**Remote-controlled tracked mower for steep banks**

**Who needs it and why**
- Contractors who mow road verges, dykes and orchards too steep to walk on.
- Specialist dealers sell, demonstrate and repair it, with ordinary workshop tools.
- 600 machines a year.

**Work it must do**
- Cut 550 mm wide.
- Set the cutting height by radio, at least from 30 to 160 mm.
- Work up, down and across slopes of 45 degrees.
- Travel at 2.5 km/h or more, on that slope too.
- Drive 100 m off the bank with the engine stopped.
- Take cutting loads of up to 14 N m at the blade.
- Obey the handset from 100 m.

**Limits**
- No more than 1,050 mm long, 1,050 mm wide and 650 mm high, for a van and field gates.
- No more than 160 kg without fuel.
- Mean ground pressure under 10 kPa, to spare the turf.
- Outdoor use in showers, dust and clippings.

**Must fit**
- The petrol engine family that dealers already service: vertical shaft, 196 cc, 4.4 kW. It has three M8 holes on a 203 mm circle, and a 22.2 x 70 mm shaft end with a 3/16 inch key and a 3/8-24 thread.
- Dealers' 24 V chargers. The on-board supply is 24 V and 1,500 W.

**Safety**
- Blade tip speed no higher than 96.5 m/s, the limit in mower standards.
- A stop button on the machine, loss of radio or tipping over must each stop travel and engine.
- Thrown stones must be held back on all sides.

## Design

The slope decides most of this machine, so I start there. I allow 137 kg, or 1,344 N. On 45 degrees, 950 N of that pulls downhill, 475 N for each track. The same slope sets how low and how far forward the weight must sit.

**Where the engine goes**

The blade must move through at least 130 mm of height. If the engine sits on the chassis, a belt has to reach a blade spindle that moves 130 mm out of the belt's plane. That needs a sliding spindle with its own bearings. I put the engine on the deck instead and clamp the blade to its shaft. The engine's bearings then carry the blade, and the whole unit of about 34 kg goes up and down.

This speaks against mechanical drive to the tracks, because the engine also swings about 95 mm fore and aft. Hydraulic motors could follow on hoses, but they die with the engine, and the machine must still drive 100 m. So the tracks are electric, fed by a generator in the flywheel and two 12 V, 12 Ah batteries. At 32 A a motor, 100 m takes under two minutes and about 2 Ah.

The blade is 550 mm across. At 3,600 rpm its tips would run at 104 m/s, so the engine is governed to 3,000 rpm, which gives 86 m/s.

**Tracks around a deck**

The deck is 574 mm wide and hangs between side plates with 594 mm between them. The tracks run outside, 150 mm wide and 780 mm apart. Their end wheels stand 600 mm apart, so mean ground pressure is 1,344 / (2 x 150 x 600), or 7.5 kPa.

A sprocket at ground level would put its motor where the deck is. I raise the sprocket to 290 mm, inside a triangular track loop. A motor on the sprocket's own axis would still reach down to 238 mm, and the raised deck stands at 265 mm. A gearbox with its output offset by 75 mm lifts the motor to 313 mm.

The track's pitch is 60 mm. Eleven teeth give a pitch radius of 105 mm, so the climb takes 475 x 0.105 = 50 N m a side, and I allow 57 with rolling drag. A 600 W motor gives 1.9 N m at 3,000 rpm. Through 37.5:1 at 85% that is 60 N m at 80 rpm, or 3.2 km/h. The controller's 60 A limit allows 115 N m for short pulls. The supplier must confirm the gearbox's bearings for about 1.5 kN at the sprocket. Power-off brakes must hold the machine on the bank, 50 / 37.5 = 1.3 N m at each motor, which the supplier must confirm too.

Each wheel is two pressed discs on a hub with two 6202 bearings. It is 36 mm wide, so it spans the track's 14 mm pockets and still runs between the guide horns. The end axles slide in slots, and M10 draw bolts on both legs of the beam tension the track.

The beam hangs from the side plate on three 8 mm gussets. Two stand inside the track loop and can be 24 mm deep. The front one must pass the track in a 15 mm gap, so its neck is only 10 mm deep. I estimate 190 MPa there when turning on the spot, against 235 MPa yield. Turning both ways reverses it beside welds, which would crack in time, so the front gussets must be thicker. The stress must be measured.

**Raising 34 kg and keeping it level**

Four bell cranks with 210 mm arms carry the deck, and tie rods make front and rear move together. The arms swing from 4.5 to 57.2 degrees below level, which moves the cut from 180 to 20 mm. Four lifting screws would also keep it level, but they would stand in the clippings and need synchronising.

Two actuators push 68 mm levers on the front cranks. Each carries 167 N x 209 / 67 = 520 N on level ground, up to about 830 N nose down on 45 degrees, and is rated at 1,000 N. Backing into a stump is worse, most of all down the bank. Full grip and weight then push with 950 N a side on a 177 mm lever against the actuator's 41 mm. That is 4,100 N, less 180 N of deck weight. The self-locking screw holds 4,000 N, which leaves almost nothing to stop the moving machine, so it must be stronger. The actuators only push, so from the front the deck can ride up over a hump.

**Keeping the nose down**

I estimate the centre of mass 25 mm behind the middle roller and 276 mm up. The rear wheel touches the ground at 310 mm, so the machine tips backwards at atan(285 / 276), about 46 degrees. The front cross member is therefore a solid 60 x 30 bar of 8.2 kg. The 40 mm square tube that I use at the rear would weigh 1.3 kg, move the centre back by about 21 mm and bring the limit down to about 44 degrees.

**Making 600 a year**

This volume suits laser, press brake, lathe and welding jigs. Side plates are 3 mm S235, track beams 4 mm, and the rear box is 1.2 mm DC01. Chassis, hood, deck and cranks are powder coated whole after welding; the wheels are zinc plated. I pay for tools only where shape or count asks for them: a pattern for the ductile iron sprocket, press tools for 7,200 wheel discs and a die for the rubber flap. The bush seats in the cranks' hubs are reamed after welding, since welds pull. The blade is 42CrMo4, hardened and ground.

**Wires, assembly and service**

Batteries and controls sit in the rear box, with a filtered fan draught through it and foam under the lid's edges. Looms leave through closed grommets and follow the side plates. The six engine leads pass through two glands and hang in loops with slack for the deck's full drop. The stop button, tilt switch and radio link all act on one supply rail. When it drops, the brakes on tracks and flywheel close, the motor supply opens, the ignition is earthed and the fuel shuts.

Chassis, wheels and gearmotors go together first, then cranks and actuators. The finished deck with engine and blade is raised from below and pinned. Tracks, electrics and hood follow. For service, ten screws and the two lamp plugs free the hood. Six lid screws, the stop plug, the antenna lead, two strap bolts and the terminal screws free the batteries. Ordinary spanners, screwdrivers, hexagon keys and pliers fit the screws and clips; wheel bearings need a press.

**Check against the brief**

The model that follows doesn't yet have the pulling actuators with stronger screws, the deck's give, the longer wheelbase and the thicker front gussets named below; it must have them all before release.

- Cut width: met, 550 mm. The tracks run outside it, so a strip of about 190 mm stays uncut along an obstacle.
- Cutting height: met on level ground, 20 to 180 mm. Missed on steep climbs: beyond 33 degrees the deck swings back against actuators that can't pull, and at 45 degrees its lowest cut is about 48 mm. The actuators must pull as hard as they push, since each holds 167 N x 44 / 41 = 180 N of deck weight and uncut grass pushes the deck back too; the deck then no longer rides over humps, so hitting a stump head-on has to be worked out. At 3.2 km/h the machine brings 54 J, and down the bank full grip and weight push on with 1,900 N. Helped by 830 N of deck weight each, the screws' 4,000 N hold back 2 x 4,830 x 41 / 177 = 2,238 N at the deck. That leaves 338 N to stop the machine, so with these screws the deck needs at least 160 mm of give.
- Slope: across, it tips at about 59 degrees, and nose down at 48. Nose up, 45 degrees is missed with the deck at its highest: fuelled, I estimate 44.5. As drawn, it must not climb so steeply at any cut, since starting uphill at the controller's 0.3 m/s² costs over a degree more and a sudden stop while backing down can tip it. The end wheels must stand further apart, front and rear, so that the tilt switch opens first even in a start uphill, and a sudden stop while driving or backing down doesn't tip the machine. The longer track will scrub harder on the front gussets, so they must be thicker. How far the wheels can go within 1,050 mm has to be worked out, since a flatter loop leaves fewer of the sprocket's teeth in the track. Grip, and the engine's lubrication at 45 degrees, are to be tested. The engine's maker must first approve lubrication and float carburettor for that slope, or change them.
- Speed: met on the level, 3.2 km/h. Not shown for the climb, which takes 57 of the rated 60 N m, with the drag only guessed. Drag and the motors' heat have to be worked out, and the climb is to be tested with a full tank.
- Driving off without the engine: met by calculation, about 2 of the batteries' 12 Ah.
- Blade load: 14 N m is the engine's whole 4.4 kW, so it is missed while the generator works. With 1.5 kW drawn, at most 9.2 N m remains. The regulator therefore rests for 10 seconds when the engine slows under load and leaves the tracks to the batteries, but only while their voltage shows that they keep the 2 Ah for driving off. Which voltage that is, how long they last, and whether the engine then holds 14 N m at 3,000 rpm, is to be tested.
- Supply: met, 24 V and 1,500 W. The generator is rated at 1,500 W, and the regulator passes 28 V x 54 A = 1,512 W through a 70 A fuse. A 50 A regulator would pass 1,400 W and miss this by 100 W.
- Size: met, 945 x 930 x 567 mm over lamps and controls.
- Mass: met, 137 of 160 kg.
- Ground pressure: met, 7.5 of 10 kPa.
- Engine fit: met, three 9 mm holes on 203 mm, and a 22.22 mm bore with a 3/16 inch keyway. Charger fit: the socket takes 24 V and 10 A; dealers must still name their plug and current.
- Tip speed: met, 86 of 96.5 m/s, if the governor stays below 3,350 rpm without load.
- Stopping: met for the engine, and for travel once the track brakes are confirmed; the tilt switch opens at 50 degrees. Unbraked, the blade would run on for several seconds, so the engine has a flywheel brake that closes when the supply rail drops, and also when the handset stops the engine alone; its stopping time is to be measured.
- Thrown stones: steel reaches at least 4 mm below the blade all round, with a rubber flap in front. To be tested.
- Radio range and weather: to be tested.
- Volume: the processes above suit 600 a year; their hours have to be worked out.

design.py (build123d, millimetres) builds the pieces and their assembly, and ends with product, the parts list, where each made piece names the folder of its shop programs. Its other words: bodies: what moves as one, the first standing still; joins: how the copies of a body hold; joints: a tree, each at 0 in the pose drawn; stops: copies that meet at the end of a range; loops: pins that close a linkage; couples: gears, screws, belts and cables; cables: drawn only; order: each copy with the way it comes from, and how far; show: about six seconds of the product at work; yearly: how many are made in a year; spec: the ratings, loads, sizes and flows of such a product; drives: what moves each axis; tools: tool points with their payload. Part 1 of 3:

FILE: design.py
"""Radio-controlled tracked slope mower, 550 mm cut. x runs from nose to tail, the machine's left is -y."""
import functools
import math

from build123d import *


LEFT, RIGHT = SIDES = (-1, 1)
LOW = (Align.CENTER, Align.CENTER, Align.MIN)
CLEAR = {3: 3.4, 4: 4.5, 5: 5.5, 6: 6.6, 8: 9, 10: 11, 12: 12.5}
CLINCH_HOLE = {4: 5.4, 5: 6.4, 6: 8.7}
STANDOFF_HOLE = {3: 4.2, 4: 7.1}

# Body
BODY_Y, PLATE_T = 300, 3
INNER_Y = BODY_Y - PLATE_T
NOSE_X, NOSE_TOP, NOSE_LOW, CHIN_Z = -414, 431, 298, 277
TOP_Z, SLOPE_X, TAIL_X, TAIL_TOP, TAIL_LOW = 567, 395, 511, 474, 325
LEG_X = (-208, 290)  # where the side plate meets the track beam
FLANGE_X, FLANGE_W, FLANGE_LIP = (-33, 320), 25, 20
SILL_Z, RAIL_LOW, RAIL_T, RAIL_X = 338, 282, 8, (-411, 323)
RAIL_BELLY, RAIL_FOOT = (120, 270), (272, 242)  # where it deepens for the gearbox and the rear tube, clear of the deck
RAIL_Y = INNER_Y - RAIL_T
LASHING_AT, LASHING_D = (-336, 297), 15
TIE_HOLE_AT, TIE_HOLE_D = (26, 548), 6
WELD_SLOTS, WELD_SLOT_L = [((-362, 326), 0), ((-382, 314), 90)], 21  # place and turn; the rail is welded through them
FRONT_BAR, FRONT_BAR_AT = (60, 30), (-378, 305)  # a solid cross member, which also keeps the nose down on a climb
REAR_TUBE, REAR_TUBE_AT = 40, (297, 266)
TUBE_WALL, VENT_D = 2, 4
FAN_AT, FAN_SIZE, FAN_T, FAN_PITCH = (423, 414), 92, 25, 82.5  # standard 92 mm fan
SOCKET_AT, SOCKET_D, SOCKET_PITCH = (400, 503), 24, 46
FILTER_SIZE, FILTER_T, FILTER_FIELD = 96, 3, (82, 82, 14)

# Hood
HOOD_T, HOOD_R, HOOD_SLOPES, HOOD_FLATS, HOOD_LIP = 1.5, 800, (33.5, 6), (12, 10), 14
HOOD_Y = INNER_Y - 0.4
CHEEK_T, CHEEK_W, CHEEK_LOW, REST_GAP = 3, 24, 312, 0.2
LAMP_Y, LAMP_Z, LAMP_D, LAMP_DEPTH, BRACKET_T = 160, 362, 80, 28, 2
MESH_T, MESH_PITCH, MESH_OPEN = 0.8, (14, 8), 0.6
CENTRE_VENTS, CENTRE_VENT_H = [(74, 47), (96, 136), (116, 227)], 40  # width, distance up the hood
SIDE_VENTS = [  # corners: across, distance up the hood
    [(79, 26), (170, 84), (173, 118), (84, 73)],
    [(92, 124), (202, 176), (207, 223), (97, 165)],
    [(104, 211), (251, 282), (256, 349), (108, 253)],
]

# Rear box
BOX_T, WALL_X, FLOOR_Z, FLOOR_END = 1.2, 327, 305, 480
PANEL_X, PANEL_Z, LAP = 506, (329, 469), 22  # lid over panel over tub
FLOOR_TOP, WALL_IN, PANEL_OUT = FLOOR_Z + BOX_T, WALL_X + BOX_T, PANEL_X + BOX_T
PANEL_SCREWS = [(y, z) for z in (340, 458) for y in (-270, 0, 270)]
LID_LIP, LID_SCREWS = 22, [(y, 554) for y in (-260, 0, 260)]
LEDGE_W, SEAL_W, SEAL_T, SEAL_GAP = 15, 12, 3, 2
GROMMETS, GROMMET_D = [(-274, 522), (274, 522)], 28
MOTOR_LEAD, SIDE_LEAD, MOTOR_HOLE, SIDE_HOLE = 10, 6, (0, -5), (4, 4.5)  # diameters, and places in the grommet
GLANDS, GLAND_D, ENGINE_LEAD, GLAND_HOLES = [(-178, 345), (178, 345)], 32, 7, [(-5, -3), (5, -3), (0, 6)]
DRAINS, DRAIN_D = [(x, y) for x in (345, 460) for y in (-180, 180)], 8
CLIPS, CLIP_RISE = [(132, 491), (-70, 464)], 18  # hold the side looms
GEAR_SCREWS = [(y, z) for z in (495, 432) for y in (-34, 262)]
BOARD, BOARD_AT, BOARD_PITCH, BOARD_T, BOARD_LIFT = (140, 90), (64, 482), (130, 80), 1.6, 8
BOARD_PLUGS = {"engine": (-42, -35), "drives": (-1, -35), "supply": (32, -35),
               "lift": (-44, 35), "stop": (-14, 35), "panel": (28, 35), "receiver": (-63, 0)}
PLUG_PITCH = 5.08
DRIVER, DRIVER_AT, DRIVER_PITCH, DRIVER_LIFT = (90, 130, 36), (205, 468), (70, 118), 8  # beside the batteries' way out
DRIVER_STUD_X, DRIVER_SOCKET_Y = -34, 38
RECEIVER, RECEIVER_AT = (47, 26, 15), (-100, 510)
BATTERY, BATTERY_X, POLE_Y, POLE_PITCH, POLE_H = (98, 151, 95), 408, 60, 70, 6  # 12 V 12 Ah block
STRAP_W, STRAP_T, STRAP_BOLT_Y = 30, 1.5, 171
STOP_L, STOP_H, STOP_T, STOP_GAP = 260, 15, 2, 2.5  # their foam is barely squeezed, so that a battery lifts out by hand
LINER_T, LINER_GAP = 4.5, 3  # foam, squeezed by a third
FLOOR_UNITS = {"contactor": (354, -240, 44, 48), "fuse": (389, -240, 22, 26), "charge fuse": (412, -240, 22, 26), "breaker": (449, -240, 46, 38),
               "tilt switch": (347, 240, 30, 24), "regulator": (404, 240, 80, 40), "earth bar": (458, 240, 22, 14)}  # x, y, width, height
FLOOR_UNIT_PITCH, FLOOR_UNIT_L, STUD_PITCH, STUD_H = 66, 50, 26, 8
CONTROL_D, CONTROL_DEPTH = 22, 42  # standard hole of panel controls
KEY_AT, START_AT, RESET_AT = (110, 378), (170, 378), (232, 378)
INDICATOR_AT, ROCKER_AT, METER_AT = (110, 425), (170, 425), (232, 425)
STOP_BUTTON_AT, ANTENNA_AT = (0, 100), (-180, 105)  # across, distance down the lid's slope

# Undercarriage
TRACK_Y, TRACK_W, LINKS, CARCASS, CORD, LUG_H = 390, 150, 32, 19, 8, 14
IDLER_R, ROLLER_R, SPROCKET_R, TEETH = 85, 72, 97, 11
TREAD = CARCASS + LUG_H
FRONT_AXLE, MIDDLE_AXLE, REAR_AXLE = (-290, TREAD + IDLER_R), (0, TREAD + ROLLER_R), (310, TREAD + IDLER_R)
AXLES = (FRONT_AXLE, MIDDLE_AXLE, REAR_AXLE)
DRIVE_AT, MOTOR_RISE, MOTOR_D, MOTOR_L, GEAR_FLANGE_D = (195, 290), 75, 104, 107, 124
GEAR_BOLTS = [(x, z) for x in (-44, 44) for z in (-8, 24)]
SHAFT_D, KEY_W, KEY_H, KEY_L = 25, 8, 7, 28  # DIN 6885 key
KEYWAY = SHAFT_D / 2 + 3.3
END_WASHER_BORE, END_WASHER_D, END_WASHER_T = 10.5, 32, 5
SPROCKET_W, SPROCKET_WEB, SPROCKET_HUB, SPROCKET_HUB_D, TOOTH_H = 12, 8, 36, 50, 13
POCKET_L, POCKET_W, HORN_Y = 38, SPROCKET_W + 2, 27.5  # the wheels span the pockets and run between the horns
BEAM_T, BEAM_TOP, BEAM_LOW, BEAM_GAP, BEAM_X = 4, 158, 80, 72, (-301, 323)
LEG_IN, LEG_OUT = TRACK_Y - BEAM_GAP / 2 - BEAM_T, TRACK_Y + BEAM_GAP / 2 + BEAM_T
AXLE_SLOTS, WHEEL_SLOT_W = [(-322, -255), (255, 338)], 42
GUSSET_X, GUSSET_T = (-195, 105, 278), 8  # the rear one, behind the sprocket
GUSSET_FOOT, GUSSET_H, GUSSET_SLIM, GUSSET_NECK = 64, 168, 10, 24
WEB_H, WEB_T = 62, 6
LUG_X, LUG_T, DRAW_OUT, DRAW_L, EYE_T, EYE_REACH = (-200, 215), 6, 17, 100, 4, 30
WHEEL_W, DISC_T, DISH, ROOT_GAP = 36, 2, 5, 0.18
HUB_D, HUB_L, HUB_BORE = 45, 60, 30
DISC_BORE, DISC_VENT = HUB_D + 0.2, HUB_D / 2 + 6.5
BEARING_D, BEARING_OD, BEARING_W = 15, 35, 11  # 6202
AXLE_D, HUB_SEAT = BEARING_D - 0.01, BEARING_OD - 0.02  # g6 and N7: the outer ring turns
AXLE_L, COLLAR_D, AXLE_THREAD, TAP_RUN = BEAM_GAP - 1, 19.5, 22, 5  # the bolts clamp the spacers, not the axle's ends
SPACER_L, SPACER_D, SPACER_NOSE = (BEAM_GAP - HUB_L) / 2 - 0.05, 29.5, 1.5

# Deck lift
PIVOT_X, PIVOT_Z = (-291, 0), 310
ARM, ARM_DIP, RAISE, LOWER = 210, 11.5, 7, 45.7
LEVER, LEVER_LEAN, BRIDGE, BRIDGE_LEAN, BRIDGE_D = 68, 4, 95, -22, 25
BRIDGE_HALF, BRIDGE_WALL = INNER_Y - 5, 2.5
CRANK_T, CRANK_Y, LIFT_CHEEK_T = 8, 231, 6
CRANK_HUB_Y, CRANK_HUB_L, CRANK_HUB_D = 227, 58, 32
SLEEVE_D, SLEEVE_PLAY, SLEEVE_L, BUSH_D, BUSH_L, BUSH_FLANGE = 20, 0.3, 66, 23, 20, (30, 1.5)  # the play takes the welds' pull
SHIM_D, SHIM_T = 28, 2  # DIN 988, 0.5 to 4 thick as the welded crank and frame need
TIP_BUSH_D, TIP_FLANGE, CRANK_END_R = 12, (18, 1), 13
PIN_D, PIN_L, PIN_THREAD, PIN_HEAD = 12, 98, 24, (24, 3)
PIN_SOCKET, PIN_SOCKET_L, PIN_DRILLED = 5, 6, 9  # a hexagon key holds the pin while its nut is turned
ACTUATOR_Y, ACTUATOR_AT, EYE_W, EYE_D, ROD_D, ROD_L = 270, (-85, 362), 15.5, 10, 20, 112
EYE_GAP, EYE_PLAY, PIN_PLAY = 17, 0.08, 0.3
LIFT_CHEEK_Y = (ACTUATOR_Y - EYE_GAP / 2 - LIFT_CHEEK_T, ACTUATOR_Y + EYE_GAP / 2)
POST_D, POST_L, POST_TIP, SPIGOT_D, SPIGOT_L = 20, RAIL_Y - ACTUATOR_Y - EYE_GAP / 2, 3.5, 11.9, 7.5
POST_THREAD, POST_DRILLED = 11, 13.5  # M6
E_CLIP = (8, 16, 1)  # DIN 6799: groove, outside, thickness
CLEVIS_W, CLEVIS_SLOT, CLEVIS_L = 20, 10.3, 60  # DIN 71752 G10x40
CLEVIS_Y, TIE_D, TIE_L = CRANK_Y + CRANK_T / 2, 10, 200

# Deck
DECK_X, DECK_TOP, DECK_L, DECK_W, DECK_T, SKIRT = -41, 240, 594, 574, 3, 92
DECK_LIP, BAFFLE_R = 89, 290  # steel all round the blade, to 4 mm or more below it
FLAP_W, FLAP_H, FLAP_T, FLAP_SEGMENTS, FLAP_BOLTS, FLAP_PITCH, FLAP_BOLT_DROP = 550, 87, 4, 5, 11, 50, 19
FLAP_SLIT, STRIP_H, STRIP_T = 5, 28, 2
SEAT_D, SEAT_T, SEAT_BORE, ENGINE_PCD = 236, 6, 150, 203  # standard three-bolt engine flange
ENGINE_Z = DECK_TOP + SEAT_T
EXHAUST_AT, EXHAUST_D = (-165, 115), 22  # the silencer blows down through the deck
STARTER_AT, TERMINAL_Y, TERMINAL_Z = (45, -118), 146, 122
DECK_LUG_Y, DECK_LUG_T, SHOULDER_D, SHOULDER_L = CRANK_Y + CRANK_T + 2, 8, 10, 12
CRANKSHAFT_D, CRANKSHAFT_L, SHAFT_KEY = 22.2, 70, 4.76  # standard 7/8 inch end with a 3/16 inch key
CUT_D, CUT_Z, BLADE_W, BLADE_T, EDGE_L, EDGE_ANGLE = 550, 155, 60, 4, 95, 30
WING, WING_AT, WING_L = 25, 218, 64
BLADE_RISE, BLADE_FLAT, BLADE_SET = ENGINE_Z - CRANKSHAFT_L - BLADE_T - CUT_Z, 60, 20  # its middle lies on the shaft's end
BOSS_L, BOSS_D, BOSS_FLANGE, BOSS_FLANGE_T, BOSS_PITCH = 50, 36, 69, 12, 52
BOSS_BORE, BOSS_KEYWAY = CRANKSHAFT_D + 0.02, CRANKSHAFT_D / 2 + 2.4
BLADE_TURN = 60
HANDLE_AT = (252, 146, 509)


def polar(centre, radius, lean):
    """The point at that radius, leaning so many degrees from upright toward the tail."""
    return centre[0] + radius * math.sin(math.radians(lean)), centre[1] + radius * math.cos(math.radians(lean))


def ahead(start, length, slope):
    return polar(start, length, 90 - slope)


def grid(pitch, centre=(0, 0)):
    return [(centre[0] + i * pitch[0] / 2, centre[1] + k * pitch[1] / 2) for i in (-1, 1) for k in (-1, 1)]


ARC_START = ahead((NOSE_X, NOSE_TOP), HOOD_FLATS[0], HOOD_SLOPES[0])
HOOD_CENTRE = polar(ARC_START, -HOOD_R, -HOOD_SLOPES[0])
ARC_END = polar(HOOD_CENTRE, HOOD_R, -HOOD_SLOPES[1])
HOOD_END = ahead(ARC_END, HOOD_FLATS[1], HOOD_SLOPES[1])
HOOD_LIP_END = polar(HOOD_END, -HOOD_LIP, -HOOD_SLOPES[1])
HOOD_SCREWS = [(NOSE_X + 11, 324), (NOSE_X + 11, 405), *[polar(HOOD_CENTRE, HOOD_R - 14, -a) for a in (29.7, 18.85, 8)]]
SOCKET_SCREWS = [(SOCKET_AT[0] + k * SOCKET_PITCH / 2, SOCKET_AT[1]) for k in (-1, 1)]
FAN_SCREWS = grid((FAN_PITCH, FAN_PITCH), FAN_AT)
FLOOR_SCREWS = [(x, y + k * FLOOR_UNIT_PITCH / 2) for x, y, _, _ in FLOOR_UNITS.values() for k in (-1, 1)]
LID_SLOPE = math.degrees(math.atan2(TOP_Z - TAIL_TOP, TAIL_X - SLOPE_X))
GEAR_HOLES = [(MOTOR_D + 2, [(DRIVE_AT[0], DRIVE_AT[1] + MOTOR_RISE)]), (CLEAR[8], [(DRIVE_AT[0] + x, DRIVE_AT[1] + z) for x, z in GEAR_BOLTS])]
PIVOTS = [(x, PIVOT_Z) for x in PIVOT_X]
LEVER_PINS = [polar(p, LEVER, LEVER_LEAN) for p in PIVOTS]
DECK_PINS = [ahead(p, ARM, -ARM_DIP) for p in PIVOTS]
FLAP_BOLT_Y = [(k - (FLAP_BOLTS - 1) / 2) * FLAP_PITCH for k in range(FLAP_BOLTS)]
ENGINE_BOLTS = [ahead((0, 0), ENGINE_PCD / 2, a) for a in (0, 120, 240)]
ACTUATOR_L, LONGEST, SHORTEST = (math.dist(ACTUATOR_AT, polar(PIVOTS[0], LEVER, LEVER_LEAN + a)) for a in (0, -RAISE, LOWER))
ROD_WAY = ((LEVER_PINS[0][0] - ACTUATOR_AT[0]) / ACTUATOR_L, 0, (LEVER_PINS[0][1] - ACTUATOR_AT[1]) / ACTUATOR_L)


# ---------------------------------------------------------------- sketches that several pieces use

def folded(t, *corners, radius=None):
    """Section of a bent sheet that lies to the right of the line through the corners; the inner radius is one thickness."""
    points = [Vector(c) for c in corners]
    right = [(b - a).normalized().cross(Vector(0, 0, 1)) for a, b in zip(points, points[1:])]
    mitres = [right[0], *((m + n) / (1 + m.dot(n)) for m, n in zip(right, right[1:])), right[-1]]
    with BuildSketch() as section:
        with BuildLine():
            FilletPolyline(*(p + m * t / 2 for p, m in zip(points, mitres)), radius=(radius or t) + t / 2)
        trace(line_width=t)
    return section.sketch


def rounded(corners, radius):
    """A polygon with rounded corners; a third number at a corner is its own radius."""
    with BuildSketch() as shape:
        with BuildLine():
            Polyline(*(c[:2] for c in corners), close=True)
        make_face()
        for c in corners:
            if r := (c[2] if len(c) > 2 else radius):
                fillet(shape.vertices().sort_by_distance((*c[:2], 0))[0], r)
    return shape.sketch


def belt_line(circles):
    """The closed line round (centre, radius) circles that are listed anticlockwise; it starts where it meets the first."""
    leans = []
    for (a, ra), (b, rb) in zip(circles, circles[1:] + circles[:1]):
        leans.append(90 - math.degrees(math.atan2(b[1] - a[1], b[0] - a[0]) - math.acos((ra - rb) / math.dist(a, b))))
    edges = []
    for k, (centre, r) in enumerate(circles):
        wrap = (leans[k - 1] - leans[k]) % 360
        edges.append(Edge.make_three_point_arc(*(polar(centre, r, leans[k - 1] - wrap * f) for f in (0, 0.5, 1))))
        edges.append(Edge.make_line(polar(centre, r, leans[k]), polar(*circles[(k + 1) % len(circles)], leans[k])))
    return edges


def hull(*circles):
    return Face(Wire(belt_line(list(circles))))


def hood_plane(distance, depth=0):
    """The plane that touches the hood so far up from the nose: x across, y up the hood."""
    lean = math.degrees((distance - HOOD_FLATS[0]) / HOOD_R) - HOOD_SLOPES[0]
    (x, z), (nx, nz) = polar(HOOD_CENTRE, HOOD_R - depth, lean), polar((0, 0), 1, lean)
    return Plane((x, 0, z), x_dir=(0, -1, 0), z_dir=(nx, 0, nz))


def slope_plane(across, down):
    x, z = ahead((SLOPE_X, TOP_Z), down, -LID_SLOPE)
    nx, nz = polar((0, 0), 1, LID_SLOPE)
    return Plane((x, across, z), x_dir=(0, 1, 0), z_dir=(nx, 0, nz))


def vents():
    """The nine hood vents as they lie in the flat."""
    faces = [Pos(0, v) * RectangleRounded(w, CENTRE_VENT_H, 10) for w, v in CENTRE_VENTS]
    faces += [rounded([(s * u, v) for u, v in corners[::s]], 5) for corners in SIDE_VENTS for s in SIDES]
    return [f.face() for f in faces]


def beam_leg():
    """A leg of the track beam, with round ends, axle slots and the roller's hole."""
    top = BEAM_TOP - 2 * BEAM_T
    with BuildSketch() as leg:
        with Locations((sum(BEAM_X) / 2, (top + BEAM_LOW) / 2)):
            SlotCenterToCenter(BEAM_X[1] - BEAM_X[0], top - BEAM_LOW)
        for x0, x1 in AXLE_SLOTS:
            with Locations(((x0 + x1) / 2, FRONT_AXLE[1])):
                SlotOverall(x1 - x0, CLEAR[10], mode=Mode.SUBTRACT)
        with Locations(MIDDLE_AXLE):
            Circle(CLEAR[10] / 2, mode=Mode.SUBTRACT)
    return leg.sketch


def turned(profile):
    """A solid turned about z from (radius, z) corners."""
    with BuildPart() as part:
        with BuildSketch(Plane.XZ):
            with BuildLine():
                Polyline(*profile, close=True)
            make_face()
        revolve(axis=Axis.Z)
    return part.part


def sleeve_profile(bore, d, length, edge=0.4):
    r, big = bore / 2, d / 2
    return [(r, 0), (big - edge, 0), (big, edge), (big, length - edge), (big - edge, length), (r, length)]


# ---------------------------------------------------------------- chassis (flat pieces are drawn as seen from the left)

def side_windows():
    with BuildSketch() as windows:
        with BuildLine():  # lift window, whose top follows the hood
            Polyline((-383, 417), (-383, 367), (-376, 367))
            RadiusArc((-376, 367), (-352, SILL_Z), 26)
            Polyline((-352, SILL_Z), (-95, SILL_Z), (-95, 486), (-103, 486))
            RadiusArc((-103, 486), (-133, 518), 30)
            RadiusArc((-133, 518), (-383, 417), -(HOOD_R - 33))
        make_face()
        with BuildLine():  # motor window
            Line((-52, 524), (-52, 446))
            ThreePointArc((-52, 446), (22, 432), (90, 394))
            RadiusArc((90, 394), (122, 442), 110)
            Polyline((122, 442), (71, 540), (-19, 540))
            RadiusArc((-19, 540), (-42, 524), 26)
            Line((-42, 524), (-52, 524))
        make_face()
        with BuildLine():  # low window
            Polyline((-47, 403), (-47, SILL_Z), (88, SILL_Z))
            ThreePointArc((88, SILL_Z), (27, 387), (-47, 403))
        make_face()
        for corner in [(-383, 417), (-95, SILL_Z), (-95, 486), (-133, 518), (-52, 524), (-52, 446), (90, 394), (122, 442),
                       (71, 540), (-47, 403), (-47, SILL_Z), (88, SILL_Z), (-383, 367), (-352, SILL_Z)]:
            fillet(windows.vertices().sort_by_distance((*corner, 0))[0], 4)
        add(rounded([(154, 531), (164, 481), (309, 418, 20), (295, 534, 8)], 14))
    return windows.sketch


def side_plate(side):
    bend = TOP_Z - 2 * PLATE_T
    with BuildPart() as plate:
        with BuildSketch() as web:
            with BuildLine():
                Polyline((NOSE_X, CHIN_Z), (NOSE_X, NOSE_TOP), ARC_START)
                RadiusArc(ARC_START, ARC_END, HOOD_R)
                Polyline(ARC_END, HOOD_END, (HOOD_END[0], bend - 3), (FLANGE_X[0], bend - 3), (FLANGE_X[0], bend),
                         (FLANGE_X[1], bend), (FLANGE_X[1], bend - 3), (FLANGE_X[1] + 3, bend - 3), (FLANGE_X[1] + 3, TOP_Z),
                         (SLOPE_X, TOP_Z), (TAIL_X, TAIL_TOP), (TAIL_X, TAIL_LOW), (FLOOR_END, FLOOR_Z - 2), (345, FLOOR_Z - 2),
                         (LEG_X[1], BEAM_TOP - 10), (LEG_X[0], BEAM_TOP - 10), (LEG_X[0], CHIN_Z), (NOSE_X, CHIN_Z))
            make_face()
            for corner, r in [((NOSE_X, CHIN_Z), 28), ((LEG_X[0], CHIN_Z), 50), ((345, FLOOR_Z), 30), ((NOSE_X, NOSE_TOP), 3),
                              ((SLOPE_X, TOP_Z), 4), ((TAIL_X, TAIL_TOP), 4), ((TAIL_X, TAIL_LOW), 6)]:
                fillet(web.vertices().sort_by_distance((*corner, 0))[0], r)
            add(side_windows(), mode=Mode.SUBTRACT)
            for at, turn in WELD_SLOTS:
                with Locations(at):
                    SlotOverall(WELD_SLOT_L, PLATE_T, rotation=turn, mode=Mode.SUBTRACT)
            holes = [(CLEAR[6], [*HOOD_SCREWS, ACTUATOR_AT]), (CLEAR[PIN_D], PIVOTS), (LASHING_D, [LASHING_AT]), (TIE_HOLE_D, [TIE_HOLE_AT]),
                     *GEAR_HOLES]
            if side == LEFT:
                holes += [(SOCKET_D + 0.5, [SOCKET_AT]), (CLINCH_HOLE[4], FAN_SCREWS + SOCKET_SCREWS)]
                with Locations(FAN_AT):  # the fan's inlet, behind the filter
                    RectangleRounded(72, 72, 12, mode=Mode.SUBTRACT)
            else:
                holes += [(5, [FAN_AT]), (CLEAR[4], FAN_SCREWS)]
                with Locations(FAN_AT), PolarLocations(0, 18):  # the fan's rosette
                    add(hull(((19, 0), 1.6), ((40, 0), 3.6)), mode=Mode.SUBTRACT)
            for d, places in holes:
                with Locations(*places):
                    Circle(d / 2, mode=Mode.SUBTRACT)
        extrude(amount=PLATE_T)
        back = PLATE_T - FLANGE_W
        flange = folded(PLATE_T, (bend - 3, PLATE_T), (TOP_Z, PLATE_T), (TOP_Z, back), (TOP_Z - FLANGE_LIP, back))
        extrude(Plane.YZ.offset(FLANGE_X[0]) * flange, FLANGE_X[1] - FLANGE_X[0], dir=(1, 0, 0))
        with BuildSketch(Plane.XY.offset(back)):  # hook in which the hood's rear lip rests
            x, low, rest = FLANGE_X[0], TOP_Z - FLANGE_LIP, HOOD_LIP_END[1] - 2 * REST_GAP
            add(rounded([(x, low, 0), (x, rest, 0), (x - 7, rest, 0), (x - 7, rest + 5), (x - 13, rest + 5), (x - 13, low)], 2))
        extrude(amount=PLATE_T)
        if side == RIGHT:
            mirror(about=Plane.XY, mode=Mode.REPLACE)
    return plate.part


def make_left_side_plate():
    return side_plate(LEFT)


def make_right_side_plate():
    return side_plate(RIGHT)


def make_side_rail():
    # Doubler inside the side plate that carries the lift's pins and the gearbox; the hood's cheek rests on its nose
    (x0, x1), post, step, rest = RAIL_X, ACTUATOR_AT[1] + 16, NOSE_X + CHEEK_W + 1, CHEEK_LOW - REST_GAP
    with BuildPart() as rail:
        with BuildSketch():
            add(rounded([(x0, RAIL_LOW, 24), (RAIL_BELLY[0] - 30, RAIL_LOW), RAIL_BELLY, (RAIL_FOOT[0], RAIL_BELLY[1]), RAIL_FOOT, (x1, RAIL_FOOT[1]), (x1, SILL_Z),
                         (-52, SILL_Z), (-52, post), (-96, post), (-96, SILL_Z), (step, SILL_Z), (step, rest, 1), (x0, rest, 2)], 4))
            for d, places in [(CLEAR[PIN_D], PIVOTS), (LASHING_D, [LASHING_AT]), (SPIGOT_D + PIN_PLAY, [ACTUATOR_AT]), *GEAR_HOLES]:
                with Locations(*places):
                    Circle(d / 2, mode=Mode.SUBTRACT)
        extrude(amount=RAIL_T)
    return rail.part


def make_front_bar():
    with BuildPart() as bar:
        with BuildSketch():
            Rectangle(*FRONT_BAR)
        extrude(amount=RAIL_Y, both=True)
    return bar.part


def make_rear_tube():
    with BuildPart() as tube:
        with BuildSketch():
            RectangleRounded(REAR_TUBE, REAR_TUBE, 2 * TUBE_WALL)
            RectangleRounded(REAR_TUBE - 2 * TUBE_WALL, REAR_TUBE - 2 * TUBE_WALL, TUBE_WALL, mode=Mode.SUBTRACT)
        extrude(amount=RAIL_Y, both=True)
        with Locations(Plane.XZ.offset(REAR_TUBE / 2)):  # vent and drain
            Hole(VENT_D / 2, depth=2 * TUBE_WALL)
    return tube.part


def track_beam(side):
    """Shelf and outer leg in one; y = 0 is the track's middle."""
    (x0, x1), inner, outer, shelf = BEAM_X, TRACK_Y - LEG_IN + 6, TRACK_Y - LEG_OUT, TRACK_Y - BODY_Y
    with BuildPart() as beam:
        with BuildSketch(Plane.XY.offset(BEAM_TOP - BEAM_T)):
            edge = outer + 2 * BEAM_T
            add(rounded([(x0, edge, 0), (x1, edge, 0), (x1, inner), (LEG_X[1], inner), (LEG_X[1], shelf, 0), (LEG_X[0], shelf, 0),
                         (LEG_X[0], inner), (x0, inner)], 8))
            for a, b in [(x0 - 30, FRONT_AXLE[0] + 105), (-69, 69), (REAR_AXLE[0] - 120, x1 + 30)]:
                with Locations(((a + b) / 2, 0)):
                    RectangleRounded(b - a, WHEEL_SLOT_W, 12, mode=Mode.SUBTRACT)
        extrude(amount=BEAM_T)
        corner = folded(BEAM_T, (outer, BEAM_TOP - 3 * BEAM_T), (outer, BEAM_TOP), (outer + 3 * BEAM_T, BEAM_TOP))
        extrude(Plane.YZ.offset(x0) * corner, x1 - x0, dir=(1, 0, 0))
        extrude(Plane.XZ.offset(-outer) * beam_leg(), BEAM_T, dir=(0, 1, 0))
        if side == RIGHT:
            mirror(about=Plane.XZ, mode=Mode.REPLACE)
    return beam.part


def make_left_track_beam():
    return track_beam(LEFT)


def make_right_track_beam():
    return track_beam(RIGHT)


def make_inner_leg():
    with BuildPart() as leg:
        with BuildSketch():
            add(beam_leg())
            with Locations((sum(BEAM_X) / 2, BEAM_TOP - 2 * BEAM_T)):
                Rectangle(BEAM_X[1] - BEAM_X[0], 2 * BEAM_T)
        extrude(amount=BEAM_T)
    return leg.part


def gusset(*back):
    """Between side plate and shelf; back: the corners of its free edge, from the foot up."""
    with BuildPart() as plate:
        with BuildSketch():
            add(rounded([(8, 0), (GUSSET_FOOT, 0), (GUSSET_FOOT, 5), *back, (GUSSET_SLIM, GUSSET_H, 6), (0, GUSSET_H), (0, 8)], 0))
        extrude(amount=GUSSET_T / 2, both=True)
    return plate.part


def make_gusset():
    """The front one: its slim upper end passes the track."""
    return gusset((GUSSET_SLIM, 66, 20))


def make_rear_gusset():
    # One on each side of the gearbox, inside the track's loop; its neck stays deep up to the side rail
    return gusset((GUSSET_NECK, 50, 20), (GUSSET_NECK, 125, 20))


def make_beam_web():
    # Under the middle gusset: ties the legs together and sets their gap for welding
    with BuildPart() as web:
        with BuildSketch():
            Rectangle(BEAM_GAP, WEB_H, align=(Align.CENTER, Align.MAX))
        extrude(amount=WEB_T / 2, both=True)
        chamfer(web.edges().filter_by(Axis.Z).group_by(Axis.Y)[-1], 2 * BEAM_T)
    return web.part


def make_draw_lug():
    with BuildPart() as lug:
        with BuildSketch():
            add(rounded([(-16, 0, 0), (16, 0, 0), (16, DRAW_OUT + 14), (-16, DRAW_OUT + 14)], 12))
            with Locations((0, DRAW_OUT)):
                Circle(CLEAR[10] / 2, mode=Mode.SUBTRACT)
        extrude(amount=LUG_T / 2, both=True)
    return lug.part


# ---------------------------------------------------------------- hood

def make_hood():
    t, openings = HOOD_T, vents()
    with BuildPart() as hood:
        with BuildSketch(Plane.XZ):
            add(folded(t, (NOSE_X, NOSE_LOW), (NOSE_X, NOSE_TOP), ARC_START))
            add(hood_band(0, t, -HOOD_SLOPES[0], -HOOD_SLOPES[1]))
            add(folded(t, ARC_END, HOOD_END, HOOD_LIP_END))  # stiffening lip
        extrude(amount=HOOD_Y, both=True)
        for vent in openings:
            middle = vent.center().Y
            extrude(hood_plane(middle) * Pos(0, -middle) * vent, 10, both=True, mode=Mode.SUBTRACT)
        with Locations(*[Plane.YZ.offset(NOSE_X) * Pos(s * LAMP_Y, LAMP_Z) for s in SIDES]):
            Cylinder(LAMP_D / 2 + 1, 4 * t, mode=Mode.SUBTRACT)
    return hood.part


def hood_band(depth, width, lean0, lean1):
    """A strip that follows the hood's curve at that depth."""
    r0, r1 = HOOD_R - depth, HOOD_R - depth - width
    with BuildSketch() as band:
        with BuildLine():
            RadiusArc(polar(HOOD_CENTRE, r0, lean0), polar(HOOD_CENTRE, r0, lean1), r0)
            Line(polar(HOOD_CENTRE, r0, lean1), polar(HOOD_CENTRE, r1, lean1))
            RadiusArc(polar(HOOD_CENTRE, r1, lean1), polar(HOOD_CENTRE, r1, lean0), -r1)
            Line(polar(HOOD_CENTRE, r1, lean0), polar(HOOD_CENTRE, r0, lean0))
        make_face()
    return band.sketch


def make_hood_cheek():
    # Welded under each edge of the hood; the side screws go into its clinch nuts
    x0, x1, r0, r1, end = NOSE_X + HOOD_T, NOSE_X + CHEEK_W - 1, HOOD_R - HOOD_T, HOOD_R - HOOD_T - CHEEK_W, -HOOD_SLOPES[1] - 0.5
    start, knee = polar(HOOD_CENTRE, r0, -HOOD_SLOPES[0]), polar(HOOD_CENTRE, r1, math.degrees(math.asin((x1 - HOOD_CENTRE[0]) / r1)))
    with BuildPart() as cheek:
        with BuildSketch():
            with BuildLine():
                Polyline(knee, (x1, CHEEK_LOW), (x0, CHEEK_LOW), (x0, NOSE_TOP - 10), start)
                RadiusArc(start, polar(HOOD_CENTRE, r0, end), r0)
                Line(polar(HOOD_CENTRE, r0, end), polar(HOOD_CENTRE, r1, end))
                RadiusArc(polar(HOOD_CENTRE, r1, end), knee, -r1)
            make_face()
            with Locations(*HOOD_SCREWS):
                Circle(CLINCH_HOLE[6] / 2, mode=Mode.SUBTRACT)
        extrude(amount=CHEEK_T)
    return cheek.part


def vent_mesh(u0, u1, last):
    (pu, pv), leans = MESH_PITCH, [math.degrees((v - HOOD_FLATS[0]) / HOOD_R) - HOOD_SLOPES[0] for v in (14, last)]
    a, b = pu * MESH_OPEN / 2, pv * MESH_OPEN / 2
    opening = Solid.extrude(Face(Wire.make_polygon([(a, 0), (0, b), (-a, 0), (0, -b)])), (0, 0, -3))
    fields = [(f, f.bounding_box()) for f in vents() if u0 < f.center().X < u1]
    spots = [((i + k % 2 / 2) * pu, k * pv / 2) for k in range(5, 88) for i in range(-20, 20)]
    spots = [(u, v) for u, v in spots if any(box.min.X < u < box.max.X and box.min.Y < v < box.max.Y and f.is_inside((u, v, 0)) for f, box in fields)]
    with BuildPart() as mesh:
        extrude(Plane.XZ.offset(u0) * hood_band(HOOD_T, MESH_T, *leans), u1 - u0, dir=(0, -1, 0))
        add([opening.moved(hood_plane(v).location * Pos(u, 0)) for u, v in spots], mode=Mode.SUBTRACT, clean=False)
    return mesh.part


def make_lamp_bracket():
    # Hat behind the nose
    half, foot = LAMP_D / 2 + 6, LAMP_D / 2 + 26
    with BuildPart() as bracket:
        extrude(Plane.XZ * folded(BRACKET_T, (foot, 0), (half, 0), (half, LAMP_DEPTH), (-half, LAMP_DEPTH), (-half, 0), (-foot, 0)), 12, both=True)
        Hole(CLEAR[6] / 2)
    return bracket.part


# ---------------------------------------------------------------- rear box

def wall_plane(x):
    return Plane.YZ.offset(x)


def make_box_tub():
    """Front wall, floor and rear lip."""
    with BuildPart() as tub:
        section = folded(BOX_T, (PANEL_X, PANEL_Z[0] + LAP), (PANEL_X, TAIL_LOW), (FLOOR_END - 4, FLOOR_Z), (WALL_X, FLOOR_Z), (WALL_X, TOP_Z - 5))
        extrude(Plane.XZ * section, INNER_Y, both=True)
        for plane, d, places in [(wall_plane(WALL_X), CLINCH_HOLE[5], LID_SCREWS), (wall_plane(WALL_X), CLEAR[5], GEAR_SCREWS),
                                 (wall_plane(WALL_X), GROMMET_D, GROMMETS), (wall_plane(WALL_X), GLAND_D + 0.5, GLANDS),
                                 (wall_plane(PANEL_X), CLINCH_HOLE[5], PANEL_SCREWS[:3]),
                                 (Plane.XY.offset(FLOOR_Z), CLINCH_HOLE[5], FLOOR_SCREWS), (Plane.XY.offset(FLOOR_Z), DRAIN_D, DRAINS),
                                 (Plane.XY.offset(FLOOR_Z), CLINCH_HOLE[6], [(BATTERY_X, s * STRAP_BOLT_Y) for s in SIDES])]:
            with Locations(plane), Locations(*places):
                Cylinder(d / 2, 3 * BOX_T, mode=Mode.SUBTRACT)
    return tub.part


def lid_line(depth, back):
    """The two ends of the lid's slope, so far under its face, when it runs to x = back."""
    x, z = SLOPE_X - depth * math.tan(math.radians(LID_SLOPE / 2)), TOP_Z - depth
    return (x, z), (back, z - (back - x) * math.tan(math.radians(LID_SLOPE)))


def make_box_lid():
    """Its lips lie outside the wall and the rear panel."""
    front, back = WALL_X - BOX_T, PANEL_OUT + BOX_T
    with BuildPart() as lid:
        section = folded(BOX_T, (front, TOP_Z - LID_LIP), (front, TOP_Z), *lid_line(0, back), (back, PANEL_Z[1] - LAP))
        extrude(Plane.XZ * section, HOOD_Y, both=True)
        for plane, d, places in [(wall_plane(front), CLEAR[5], LID_SCREWS), (wall_plane(back), CLEAR[5], PANEL_SCREWS[3:]),
                                 (slope_plane(*STOP_BUTTON_AT), CONTROL_D + 0.5, [(0, 0)]), (slope_plane(*ANTENNA_AT), 8.5, [(0, 0)])]:
            with Locations(plane), Locations(*places):
                Cylinder(d / 2, 3 * BOX_T, mode=Mode.SUBTRACT)
    return lid.part


def ledge_line(gap):
    """Runs so far inside the lid and the rear panel."""
    return (WALL_IN + 0.3, TOP_Z - BOX_T - gap), *lid_line(BOX_T + gap, PANEL_X - gap), (PANEL_X - gap, PANEL_Z[0] + LAP + 1)


def make_seal_ledge():
    # Welded inside each side plate; its foam seals the edges of lid and panel
    with BuildPart() as ledge:
        extrude(Plane.XZ * folded(BOX_T, *ledge_line(SEAL_GAP)), LEDGE_W / 2, both=True)
    return ledge.part


def make_rear_panel():
    # Carries the controls
    with BuildPart() as panel:
        with BuildSketch():
            with Locations((0, sum(PANEL_Z) / 2)):
                RectangleRounded(2 * HOOD_Y, PANEL_Z[1] - PANEL_Z[0], 2)
            for d, places in [(CLEAR[5], PANEL_SCREWS[:3]), (CLINCH_HOLE[5], PANEL_SCREWS[3:]), (CONTROL_D + 0.5, [KEY_AT, START_AT, RESET_AT, INDICATOR_AT])]:
                with Locations(*places):
                    Circle(d / 2, mode=Mode.SUBTRACT)
            with Locations(ROCKER_AT):
                Rectangle(13, 19.3, mode=Mode.SUBTRACT)
            with Locations(METER_AT):
                Rectangle(45.3, 26.3, mode=Mode.SUBTRACT)
        extrude(amount=BOX_T)
    return panel.part


def make_gear_plate():
    # Carries the relay board and the track controller
    with BuildPart() as plate:
        with BuildSketch():
            add(rounded([(-48, 420), (158, 420), (158, 399), (274, 399), (274, 503), (252, 503), (252, 537), (-48, 537)], 4))
            for d, places in [(CLINCH_HOLE[5], GEAR_SCREWS), (STANDOFF_HOLE[3], grid(BOARD_PITCH, BOARD_AT)), (STANDOFF_HOLE[4], grid(DRIVER_PITCH, DRIVER_AT))]:
                with Locations(*places):
                    Circle(d / 2, mode=Mode.SUBTRACT)
        extrude(amount=BOX_T)
    return plate.part


def make_battery_strap():
    half, high, foot = BATTERY[1] + LINER_GAP, BATTERY[2] + LINER_GAP, STRAP_BOLT_Y + 11
    with BuildPart() as strap:
        extrude(Plane.YZ * folded(STRAP_T, (foot, 0), (half, 0), (half, high), (-half, high), (-half, 0), (-foot, 0)), STRAP_W / 2, both=True)
        with Locations(*[(0, s * STRAP_BOLT_Y) for s in SIDES]):
            Hole(CLEAR[6] / 2)
    return strap.part


def make_battery_stop():
    with BuildPart() as stop:
        with BuildSketch():
            Rectangle(STOP_L, STOP_H)
        extrude(amount=STOP_T)
    return stop.part


def make_relay_board():
    # Latches the stop loop, and decodes the receiver's pulses for lift, starter, ignition and contactor
    with BuildPart() as board:
        with BuildSketch():
            Rectangle(*BOARD)
            with GridLocations(*BOARD_PITCH, 2, 2):
                Circle(1.6, mode=Mode.SUBTRACT)
        extrude(amount=BOARD_T)
    return board.part


# ---------------------------------------------------------------- wheels and sprockets

def disc_line(r, start=DISC_BORE / 2):
    """The outer face of a wheel disc, from hub to rim, as (radius, z)."""
    return [(start, WHEEL_W / 2 - DISH), (HUB_D / 2 + 12, WHEEL_W / 2 - DISH), (r - 16, WHEEL_W / 2), (r, WHEEL_W / 2), (r, ROOT_GAP / 2)]


def wheel_disc(r):
    with BuildPart() as disc:
        revolve(Plane.XZ * folded(DISC_T, *disc_line(r), radius=2 * DISC_T), Axis.Z)
        with Locations((DISC_VENT, 0)):  # vent for welding and plating
            Hole(VENT_D / 2)
    return disc.part


def make_idler_disc():
    return wheel_disc(IDLER_R)


def make_roller_disc():
    return wheel_disc(ROLLER_R)


def make_wheel_hub():
    r, seat, end, floor = HUB_D / 2, HUB_SEAT / 2, HUB_L / 2, HUB_L / 2 - BEARING_W
    half = [(HUB_BORE / 2, floor), (seat, floor), (seat, end - 0.5), (seat + 0.5, end), (r - 0.5, end), (r, end - 0.5)]
    return turned(half + [(x, -z) for x, z in half[::-1]])


def make_axle():
    # Tapped M10 at both ends
    r, end, collar = AXLE_D / 2, AXLE_L / 2, HUB_L / 2 - BEARING_W
    half = [(0, end - AXLE_THREAD - TAP_RUN - 2.55), (4.25, end - AXLE_THREAD - TAP_RUN), (4.25, end - AXLE_THREAD), (5, end - AXLE_THREAD), (5, end),
            (r - 0.5, end), (r, end - 0.5), (r, collar), (COLLAR_D / 2, collar)]
    return turned(half + [(x, -z) for x, z in half[::-1]])


def make_axle_spacer():
    # Its nose bears on the inner ring; its flange spans the beam's slot and shields the seal
    bore, nose, big = (BEARING_D + 0.25) / 2, COLLAR_D / 2, SPACER_D / 2
    return turned([(bore, 0), (nose - 0.4, 0), (nose, 0.4), (nose, SPACER_NOSE), (big, SPACER_NOSE), (big, SPACER_L - 0.4), (big - 0.4, SPACER_L), (bore, SPACER_L)])


def make_draw_eye():
    """Lies under the axle bolt; the draw rod is welded to its upstand."""
    with BuildPart() as eye:
        extrude(Plane.XZ * folded(EYE_T, (EYE_REACH, DRAW_OUT + 11), (EYE_REACH, 0), (-15, 0)), 15, both=True)
        Hole(CLEAR[10] / 2)
    return eye.part


def sprocket_casting(stock=0.0):
    """Parted in its middle plane; stock is what the lathe takes off the hub's faces."""
    rim, web, draft = SPROCKET_R - 14, SPROCKET_WEB / 2, 2
    with BuildSketch() as outline:
        Circle(SPROCKET_R)
        with PolarLocations(0, TEETH):
            add(rounded([(SPROCKET_R - 4, -14, 0), (SPROCKET_R + TOOTH_H, -6), (SPROCKET_R + TOOTH_H, 6), (SPROCKET_R - 4, 14, 0)], 3))
    with BuildSketch() as windows:
        Circle(rim - 9)
        Circle(SPROCKET_HUB_D / 2 + 9, mode=Mode.SUBTRACT)
        with PolarLocations(rim / 2, 3):
            Rectangle(rim, 26, mode=Mode.SUBTRACT)
        fillet(windows.vertices(), 10)
    hub, face = SPROCKET_HUB_D / 2, SPROCKET_HUB / 2 + stock
    lean = (SPROCKET_HUB / 2 - web) / 13
    with BuildPart() as half:
        extrude(outline.sketch, SPROCKET_W / 2, taper=draft)
        with BuildSketch(Plane.XZ):
            add(rounded([(hub + lean, web), (rim - 1, web), (rim, SPROCKET_W / 2 + 1, 0), (hub + lean / 2, SPROCKET_W / 2 + 1, 0)], 2))
        revolve(axis=Axis.Z, mode=Mode.SUBTRACT)
        add(turned([(0, 0), (hub + lean, 0), (hub + lean, web), (hub - lean * stock / 13, face), (0, face)]))
        extrude(windows.sketch, web + 1, taper=-3, mode=Mode.SUBTRACT)
        mirror(about=Plane.XY)
    return half.part


def make_sprocket():
    with BuildPart() as sprocket:
        add(sprocket_casting())
        r, end = SHAFT_D / 2, SPROCKET_HUB / 2
        add(turned([(0, -end), (r + 0.8, -end), (r, 0.8 - end), (r, end - 0.8), (r + 0.8, end), (0, end)]), mode=Mode.SUBTRACT)
        Box(KEYWAY, KEY_W, SPROCKET_HUB, align=(Align.MIN, Align.CENTER, Align.CENTER), mode=Mode.SUBTRACT)  # DIN 6885 keyway
    return sprocket.part


def make_end_washer():
    """Holds the sprocket against its shaft's shoulder, and the blade against the crankshaft's end."""
    return turned(sleeve_profile(END_WASHER_BORE, END_WASHER_D, END_WASHER_T, 0.5))


# ---------------------------------------------------------------- deck lift

def make_crank():
    """Bell crank: the long arm carries the deck, the short one takes the tie rod."""
    tip, pin = ahead((0, 0), ARM, -ARM_DIP), polar((0, 0), LEVER, LEVER_LEAN)
    with BuildPart() as crank:
        with BuildSketch():
            add(hull(((0, 0), 20), (tip, CRANK_END_R)))
            add(hull(((0, 0), 16), (pin, CRANK_END_R)))
            Circle(CRANK_HUB_D / 2 + 7)
            for d, at in [(CRANK_HUB_D + 0.3, (0, 0)), (TIP_BUSH_D, tip), (TIE_D, pin)]:
                with Locations(at):
                    Circle(d / 2, mode=Mode.SUBTRACT)
        extrude(amount=CRANK_T)
    return crank.part


def make_lift_cheek():
    """A pair on each end of the front crank forks the actuator's rod and carries the bridge tube."""
    pin, bridge = polar((0, 0), LEVER, LEVER_LEAN), polar((0, 0), BRIDGE, BRIDGE_LEAN)
    with BuildPart() as cheek:
        with BuildSketch():
            add(hull(((0, 0), CRANK_HUB_D / 2 + 7), (pin, 12), (bridge, BRIDGE_D / 2 + 6)))
            for d, at in [(CRANK_HUB_D + 0.3, (0, 0)), (EYE_D, pin), (BRIDGE_D + 0.3, bridge)]:
                with Locations(at):
                    Circle(d / 2, mode=Mode.SUBTRACT)
        extrude(amount=LIFT_CHEEK_T)
    return cheek.part


def make_bridge_tube():
    with BuildPart() as tube:
        with BuildSketch():
            Circle(BRIDGE_D / 2)
            Circle(BRIDGE_D / 2 - BRIDGE_WALL, mode=Mode.SUBTRACT)
        extrude(amount=BRIDGE_HALF, both=True)
    return tube.part


def make_crank_hub():
    r, big, end = BUSH_D / 2, CRANK_HUB_D / 2, CRANK_HUB_L
    return turned([(r + 0.5, 0), (big - 0.5, 0), (big, 0.5), (big, end - 0.5), (big - 0.5, end), (r + 0.5, end), (r, end - 0.5), (r, 0.5)])


def make_pivot_sleeve():
    # Clamped to the rail by the pivot pin; the crank's bushes run on it
    return turned(sleeve_profile(PIN_D + 0.2, SLEEVE_D - SLEEVE_PLAY, SLEEVE_L, 0.5))

def make_pivot_pin():
    r, head, high = PIN_D / 2, PIN_HEAD[0] / 2, PIN_HEAD[1]
    bore, floor = PIN_SOCKET / 2, PIN_DRILLED - PIN_L
    with BuildPart() as pin:
        add(turned([(0, floor + 0.6 * bore), (bore, floor), (bore, -PIN_L), (r - 1.2, -PIN_L), (r, 1.2 - PIN_L), (r, 0), (head, 0), (head, high - 0.6),
                    (head - 0.6, high), (0, high)]))
        with BuildSketch(Plane.XY.offset(-PIN_L)):
            RegularPolygon(bore + 0.01, 6, major_radius=False)
        extrude(amount=PIN_SOCKET_L, mode=Mode.SUBTRACT)
    return pin.part


def make_actuator_post():
    # Solid journal for the actuator's rear eye; a bolt draws its spigot into the rail
    r, big, spigot, (groove, _, clip) = (EYE_D - EYE_PLAY) / 2, POST_D / 2, SPIGOT_D / 2, E_CLIP
    seat, end, tapped, drilled = POST_L + EYE_GAP, POST_L + EYE_GAP + POST_TIP, POST_THREAD - SPIGOT_L, POST_DRILLED - SPIGOT_L
    return turned([(0, drilled + 1.5), (2.5, drilled), (2.5, tapped), (3, tapped), (3, -SPIGOT_L), (spigot - 0.5, -SPIGOT_L), (spigot, 0.5 - SPIGOT_L),
                   (spigot, 0), (big, 0), (big, POST_L), (r, POST_L), (r, seat), (groove / 2, seat), (groove / 2, seat + clip + 0.05), (r, seat + clip + 0.05),
                   (r, end - 0.5), (r - 0.5, end), (0, end)])


# ---------------------------------------------------------------- deck (origin: the crankshaft, on the deck's top)

def make_deck():
    t, x, y = DECK_T, DECK_L / 2, DECK_W / 2
    x_flat, y_flat = x - 3 * t, y - 3 * t
    with BuildPart() as deck:
        with BuildSketch():
            Rectangle(2 * x_flat, 2 * y_flat)
            Circle(SEAT_BORE / 2, mode=Mode.SUBTRACT)
            with Locations(*ENGINE_BOLTS):
                Circle(CLEAR[8] / 2, mode=Mode.SUBTRACT)
            with Locations(EXHAUST_AT):
                Circle(EXHAUST_D / 2 + 1.5, mode=Mode.SUBTRACT)
        extrude(amount=-t)
        for s, deep in zip(SIDES, (DECK_LIP, SKIRT)):
            extrude(Plane.YZ * folded(t, *[(s * y_flat, 0), (s * y, 0), (s * y, -3 * t)][::s]), x_flat, both=True)
            skirt = rounded([(-x, -3 * t, 0), (-x, -SKIRT), (x, -SKIRT), (x, -3 * t, 0)], 30)
            extrude(Plane.XZ.offset(-s * y) * skirt, t, dir=(0, -s, 0))
            extrude(Plane.XZ * folded(t, *[(s * x_flat, 0), (s * x, 0), (s * x, -3 * t)][::s]), y_flat, both=True)
            with Locations((s * (x - t / 2), 0, -deep)):
                Box(t, DECK_W - 2 * t - 1, deep - 3 * t, align=LOW)
        with Locations(Plane.YZ.offset(-x)), Locations(*[(v, -FLAP_BOLT_DROP) for v in FLAP_BOLT_Y]):
            Cylinder(CLEAR[6] / 2, 3 * t, mode=Mode.SUBTRACT)
    return deck.part


DECK_INSIDE = (DECK_L / 2 - DECK_T, DECK_W / 2 - DECK_T)
BAFFLE_LEG = sum(DECK_INSIDE) - (BAFFLE_R + DECK_T) * math.sqrt(2)  # from the deck's corner along either wall


def make_deck_baffle():
    # Welded across each corner: it rounds the blade's chamber and ties the skirt to the end wall
    with BuildPart() as baffle:
        with BuildSketch() as blank:
            Rectangle(math.floor(BAFFLE_LEG * math.sqrt(2)), DECK_LIP - DECK_T, align=(Align.CENTER, Align.MAX))
            chamfer(blank.vertices().group_by(Axis.Y)[-1], 2 * DECK_T)
        extrude(amount=DECK_T)
    return baffle.part


def make_engine_seat():
    with BuildPart() as seat:
        with BuildSketch():
            Circle(SEAT_D / 2)
            Circle(SEAT_BORE / 2, mode=Mode.SUBTRACT)
            with Locations(*ENGINE_BOLTS):
                Circle(CLEAR[8] / 2, mode=Mode.SUBTRACT)
        extrude(amount=SEAT_T)
    return seat.part


def make_deck_lug():
    """Origin: its pin."""
    drop = DECK_PINS[0][1] - DECK_TOP
    with BuildPart() as lug:
        with BuildSketch():
            add(rounded([(-26, -drop, 0), (26, -drop, 0), (11, 12), (-11, 12)], 10))
            Circle(4, mode=Mode.SUBTRACT)  # M8
        extrude(amount=DECK_LUG_T)
    return lug.part


def make_flap():
    """Origin: its middle bolt."""
    top = STRIP_H / 2
    with BuildPart() as flap:
        with BuildSketch():
            with Locations((0, top - FLAP_H / 2)):
                Rectangle(FLAP_W, FLAP_H)
            with Locations((0, top - FLAP_H)), GridLocations(FLAP_W / FLAP_SEGMENTS, 0, FLAP_SEGMENTS - 1, 1):
                SlotOverall(2 * (FLAP_H - STRIP_H), FLAP_SLIT, rotation=90, mode=Mode.SUBTRACT)
            with Locations(*[(v, 0) for v in FLAP_BOLT_Y]):
                Circle(CLEAR[6] / 2, mode=Mode.SUBTRACT)
        extrude(amount=FLAP_T)
    return flap.part


def make_flap_strip():
    with BuildPart() as strip:
        with BuildSketch():
            RectangleRounded(FLAP_W - 10, STRIP_H, 3)
            with Locations(*[(v, 0) for v in FLAP_BOLT_Y]):
                Circle(CLEAR[6] / 2, mode=Mode.SUBTRACT)
        extrude(amount=STRIP_T)
    return strip.part


BLADE_TIP = math.sqrt(CUT_D ** 2 - BLADE_W ** 2) / 2


def blade_blank():
    # Bar blade with a lift wing behind each edge; its middle is set up, so that the edges are the lowest thing that turns
    back, root = BLADE_W / 2, BLADE_W / 2 + 6
    half = [(BLADE_TIP, 0), (BLADE_FLAT + BLADE_RISE / math.tan(math.radians(BLADE_SET)), 0), (BLADE_FLAT, BLADE_RISE)]
    with BuildPart() as blade:
        extrude(Plane.XZ * folded(BLADE_T, *half, *[(-x, z) for x, z in half[::-1]], radius=2 * BLADE_T), back, both=True)
        with Locations((0, 0, BLADE_RISE + BLADE_T)):
            Hole(5)
            with GridLocations(BOSS_PITCH, 0, 2, 1):
                Hole(CLEAR[8] / 2)
        wing = folded(BLADE_T, ahead((root, 0), 24, WING), (root, 0), (back - 1, 0), radius=2 * BLADE_T)
        for turn in (0, 180):
            extrude((Plane.YZ.offset(WING_AT) * wing).rotate(Axis.Z, turn), WING_L / 2, both=True)
    return blade.part


def make_blade():
    run = BLADE_T / math.tan(math.radians(EDGE_ANGLE))
    with BuildPart() as blade:
        add(blade_blank())
        bevel = Face(Wire.make_polygon([(-BLADE_W / 2, 0), (run - BLADE_W / 2, BLADE_T), (-BLADE_W / 2, BLADE_T)]))
        for turn in (0, 180):
            extrude((Plane.YZ.offset(BLADE_TIP - EDGE_L / 2) * bevel).rotate(Axis.Z, turn), EDGE_L / 2, both=True, mode=Mode.SUBTRACT)
    return blade.part


def make_blade_boss():
    # Takes the torque from key to blade; it ends 1 mm short of the shaft's shoulder
    r, hub, flange = BOSS_BORE / 2, BOSS_D / 2, BOSS_FLANGE / 2
    with BuildPart() as boss:
        add(turned([(r, 0), (flange - 0.5, 0), (flange, 0.5), (flange, BOSS_FLANGE_T), (hub + 2, BOSS_FLANGE_T), (hub, BOSS_FLANGE_T + 2),
                    (hub, BOSS_L - 0.5), (hub - 0.5, BOSS_L), (r + 0.5, BOSS_L), (r, BOSS_L - 0.5)]))
        Box(BOSS_KEYWAY, SHAFT_KEY, BOSS_L, align=(Align.MIN, Align.CENTER, Align.MIN), mode=Mode.SUBTRACT)
        with GridLocations(BOSS_PITCH, 0, 2, 1):  # M8
            Hole(4)
    return boss.part


# ---------------------------------------------------------------- bought units

def track_line(depth):
    """The track's loop so far outside its running face."""
    return belt_line([(DRIVE_AT, SPROCKET_R + depth), (FRONT_AXLE, IDLER_R + depth), (REAR_AXLE, IDLER_R + depth)])


def link_planes(phase=0.0):
    """A plane on the running face at each link, or that share of a pitch further on: x along the track, z outward."""
    edges = track_line(CORD)
    pitch, planes = sum(e.length for e in edges) / LINKS, []
    for k in range(LINKS):
        s, rest = (k + phase) * pitch, list(edges)
        while s > rest[0].length:
            s -= rest.pop(0).length
        way = rest[0].tangent_at(s / rest[0].length)
        out = way.cross(Vector(0, 0, 1))
        planes.append(Plane(rest[0].position_at(s / rest[0].length) - out * CORD, x_dir=way, z_dir=out))
    return planes


def tapered(corners, tip, root, spread):
    """A block with flat flanks whose anticlockwise outline at z = tip spreads toward z = root."""
    top = [Vector(*c, tip) for c in corners]
    outward = [(b - a).normalized().cross(Vector(0, 0, 1)) for a, b in zip(top, top[1:] + top[:1])]
    foot = [p + (m + n) * spread / (1 + m.dot(n)) + Vector(0, 0, root - tip) for p, m, n in zip(top, outward[-1:] + outward, outward)]
    flanks = [(top[k - 1], top[k], foot[k], foot[k - 1]) for k in range(len(top))]
    return Solid(Shell([Face(Wire.make_polygon(points)) for points in (top, foot, *flanks)]))


def make_track():
    """Rubber track 150 x 60 x 32: two rows of tread lugs and guide horns at its steel cores, sprocket pockets between them."""
    lug = [(0, -26), (8, -26), (8, -14), (16, -16), (18, -7), (9, -3), (6, 6), (12, 26), (3, 27), (-4, 11), (-16, 9), (-16, -1), (-2, -5)]
    foot = [(-2, -22), (12, -22), (17, -12), (12, 21), (0, 22), (-16, 9), (-16, -3)]
    tread = Pos(0, 42) * (tapered(lug, TREAD, CORD + 2, 5) + tapered(foot, CARCASS + 6, CORD + 1, 10))
    horn = Pos(0, HORN_Y) * tapered([(-8, -2.5), (8, -2.5), (8, 2.5), (-8, 2.5)], -22, 2, 5.5)
    link = [Rot(0, 0, turn) * solid for turn in (0, 180) for solid in (tread, horn)]
    with BuildPart() as track:
        extrude(Face(Wire(track_line(CARCASS))), TRACK_W / 2, both=True)
        chamfer([e for e in track.edges() if abs(e.center().Z) > TRACK_W / 2 - 1], 7, 7)
        extrude(Face(Wire(track_line(CARCASS + 1.5))), 11, both=True)  # centre band
        extrude(Face(Wire(track_line(CARCASS + 4))), 0.5, both=True)  # the mould's seam
        extrude(Face(Wire(track_line(0))), TRACK_W / 2, both=True, mode=Mode.SUBTRACT)
        with Locations(*link_planes(0.5)):
            Box(POCKET_L, POCKET_W, 2 * (TOOTH_H + 1), mode=Mode.SUBTRACT)
            with Locations((0, 0, CARCASS)):  # pad
                Box(28, 18, 5)
            with GridLocations(0, TRACK_W - 30, 1, 2):  # flex grooves
                Box(3, 32, 2, mode=Mode.SUBTRACT)
        add([p.location * solid for p in link_planes() for solid in link], clean=False)
        split(bisect_by=Plane.XZ, keep=Keep.BOTTOM)  # the ground flattens the lugs that roll on and off
    return track.part


GEAR_NOSE = TRACK_Y - SPROCKET_HUB / 2 - BODY_Y  # the output shaft's shoulder, from the side plate


def make_gear_case():
    """Origin: the output axis on the mounting face."""
    with BuildPart() as case:
        extrude(hull(((0, 0), GEAR_FLANGE_D / 2), ((0, MOTOR_RISE), GEAR_FLANGE_D / 2)), 11)
        chamfer(case.edges().group_by(Axis.Z)[-1], 1.5)
        extrude(hull(((0, 0), GEAR_FLANGE_D / 2 - 2), ((0, MOTOR_RISE), 16)), 46)
        Cylinder(27, 56, align=LOW)
        with Locations((0, MOTOR_RISE, 11)), PolarLocations(46, 3, 30, 180):
            Hole(3.5, depth=2)
        with Locations((0, 0, 56)):
            Hole(15.1, depth=40)
        with Locations(*GEAR_BOLTS):
            Cylinder(4, 20, align=LOW, mode=Mode.SUBTRACT)
    return case.part


def make_gear_shaft():
    end = GEAR_NOSE + SPROCKET_HUB - 1
    with BuildPart() as shaft:
        r = SHAFT_D / 2 - 0.01
        add(turned([(0, 16.2), (15, 16.2), (15, GEAR_NOSE), (r, GEAR_NOSE), (r, end - 1), (r - 1, end), (5, end), (5, end - 24), (0, end - 24)]))
        with BuildSketch(Plane.YZ.offset(SHAFT_D / 2 - 4)), Locations((0, GEAR_NOSE + SPROCKET_HUB / 2 - 1)):
            SlotOverall(KEY_L, KEY_W, rotation=90)
        extrude(amount=KEY_H, mode=Mode.SUBTRACT)
    return shaft.part
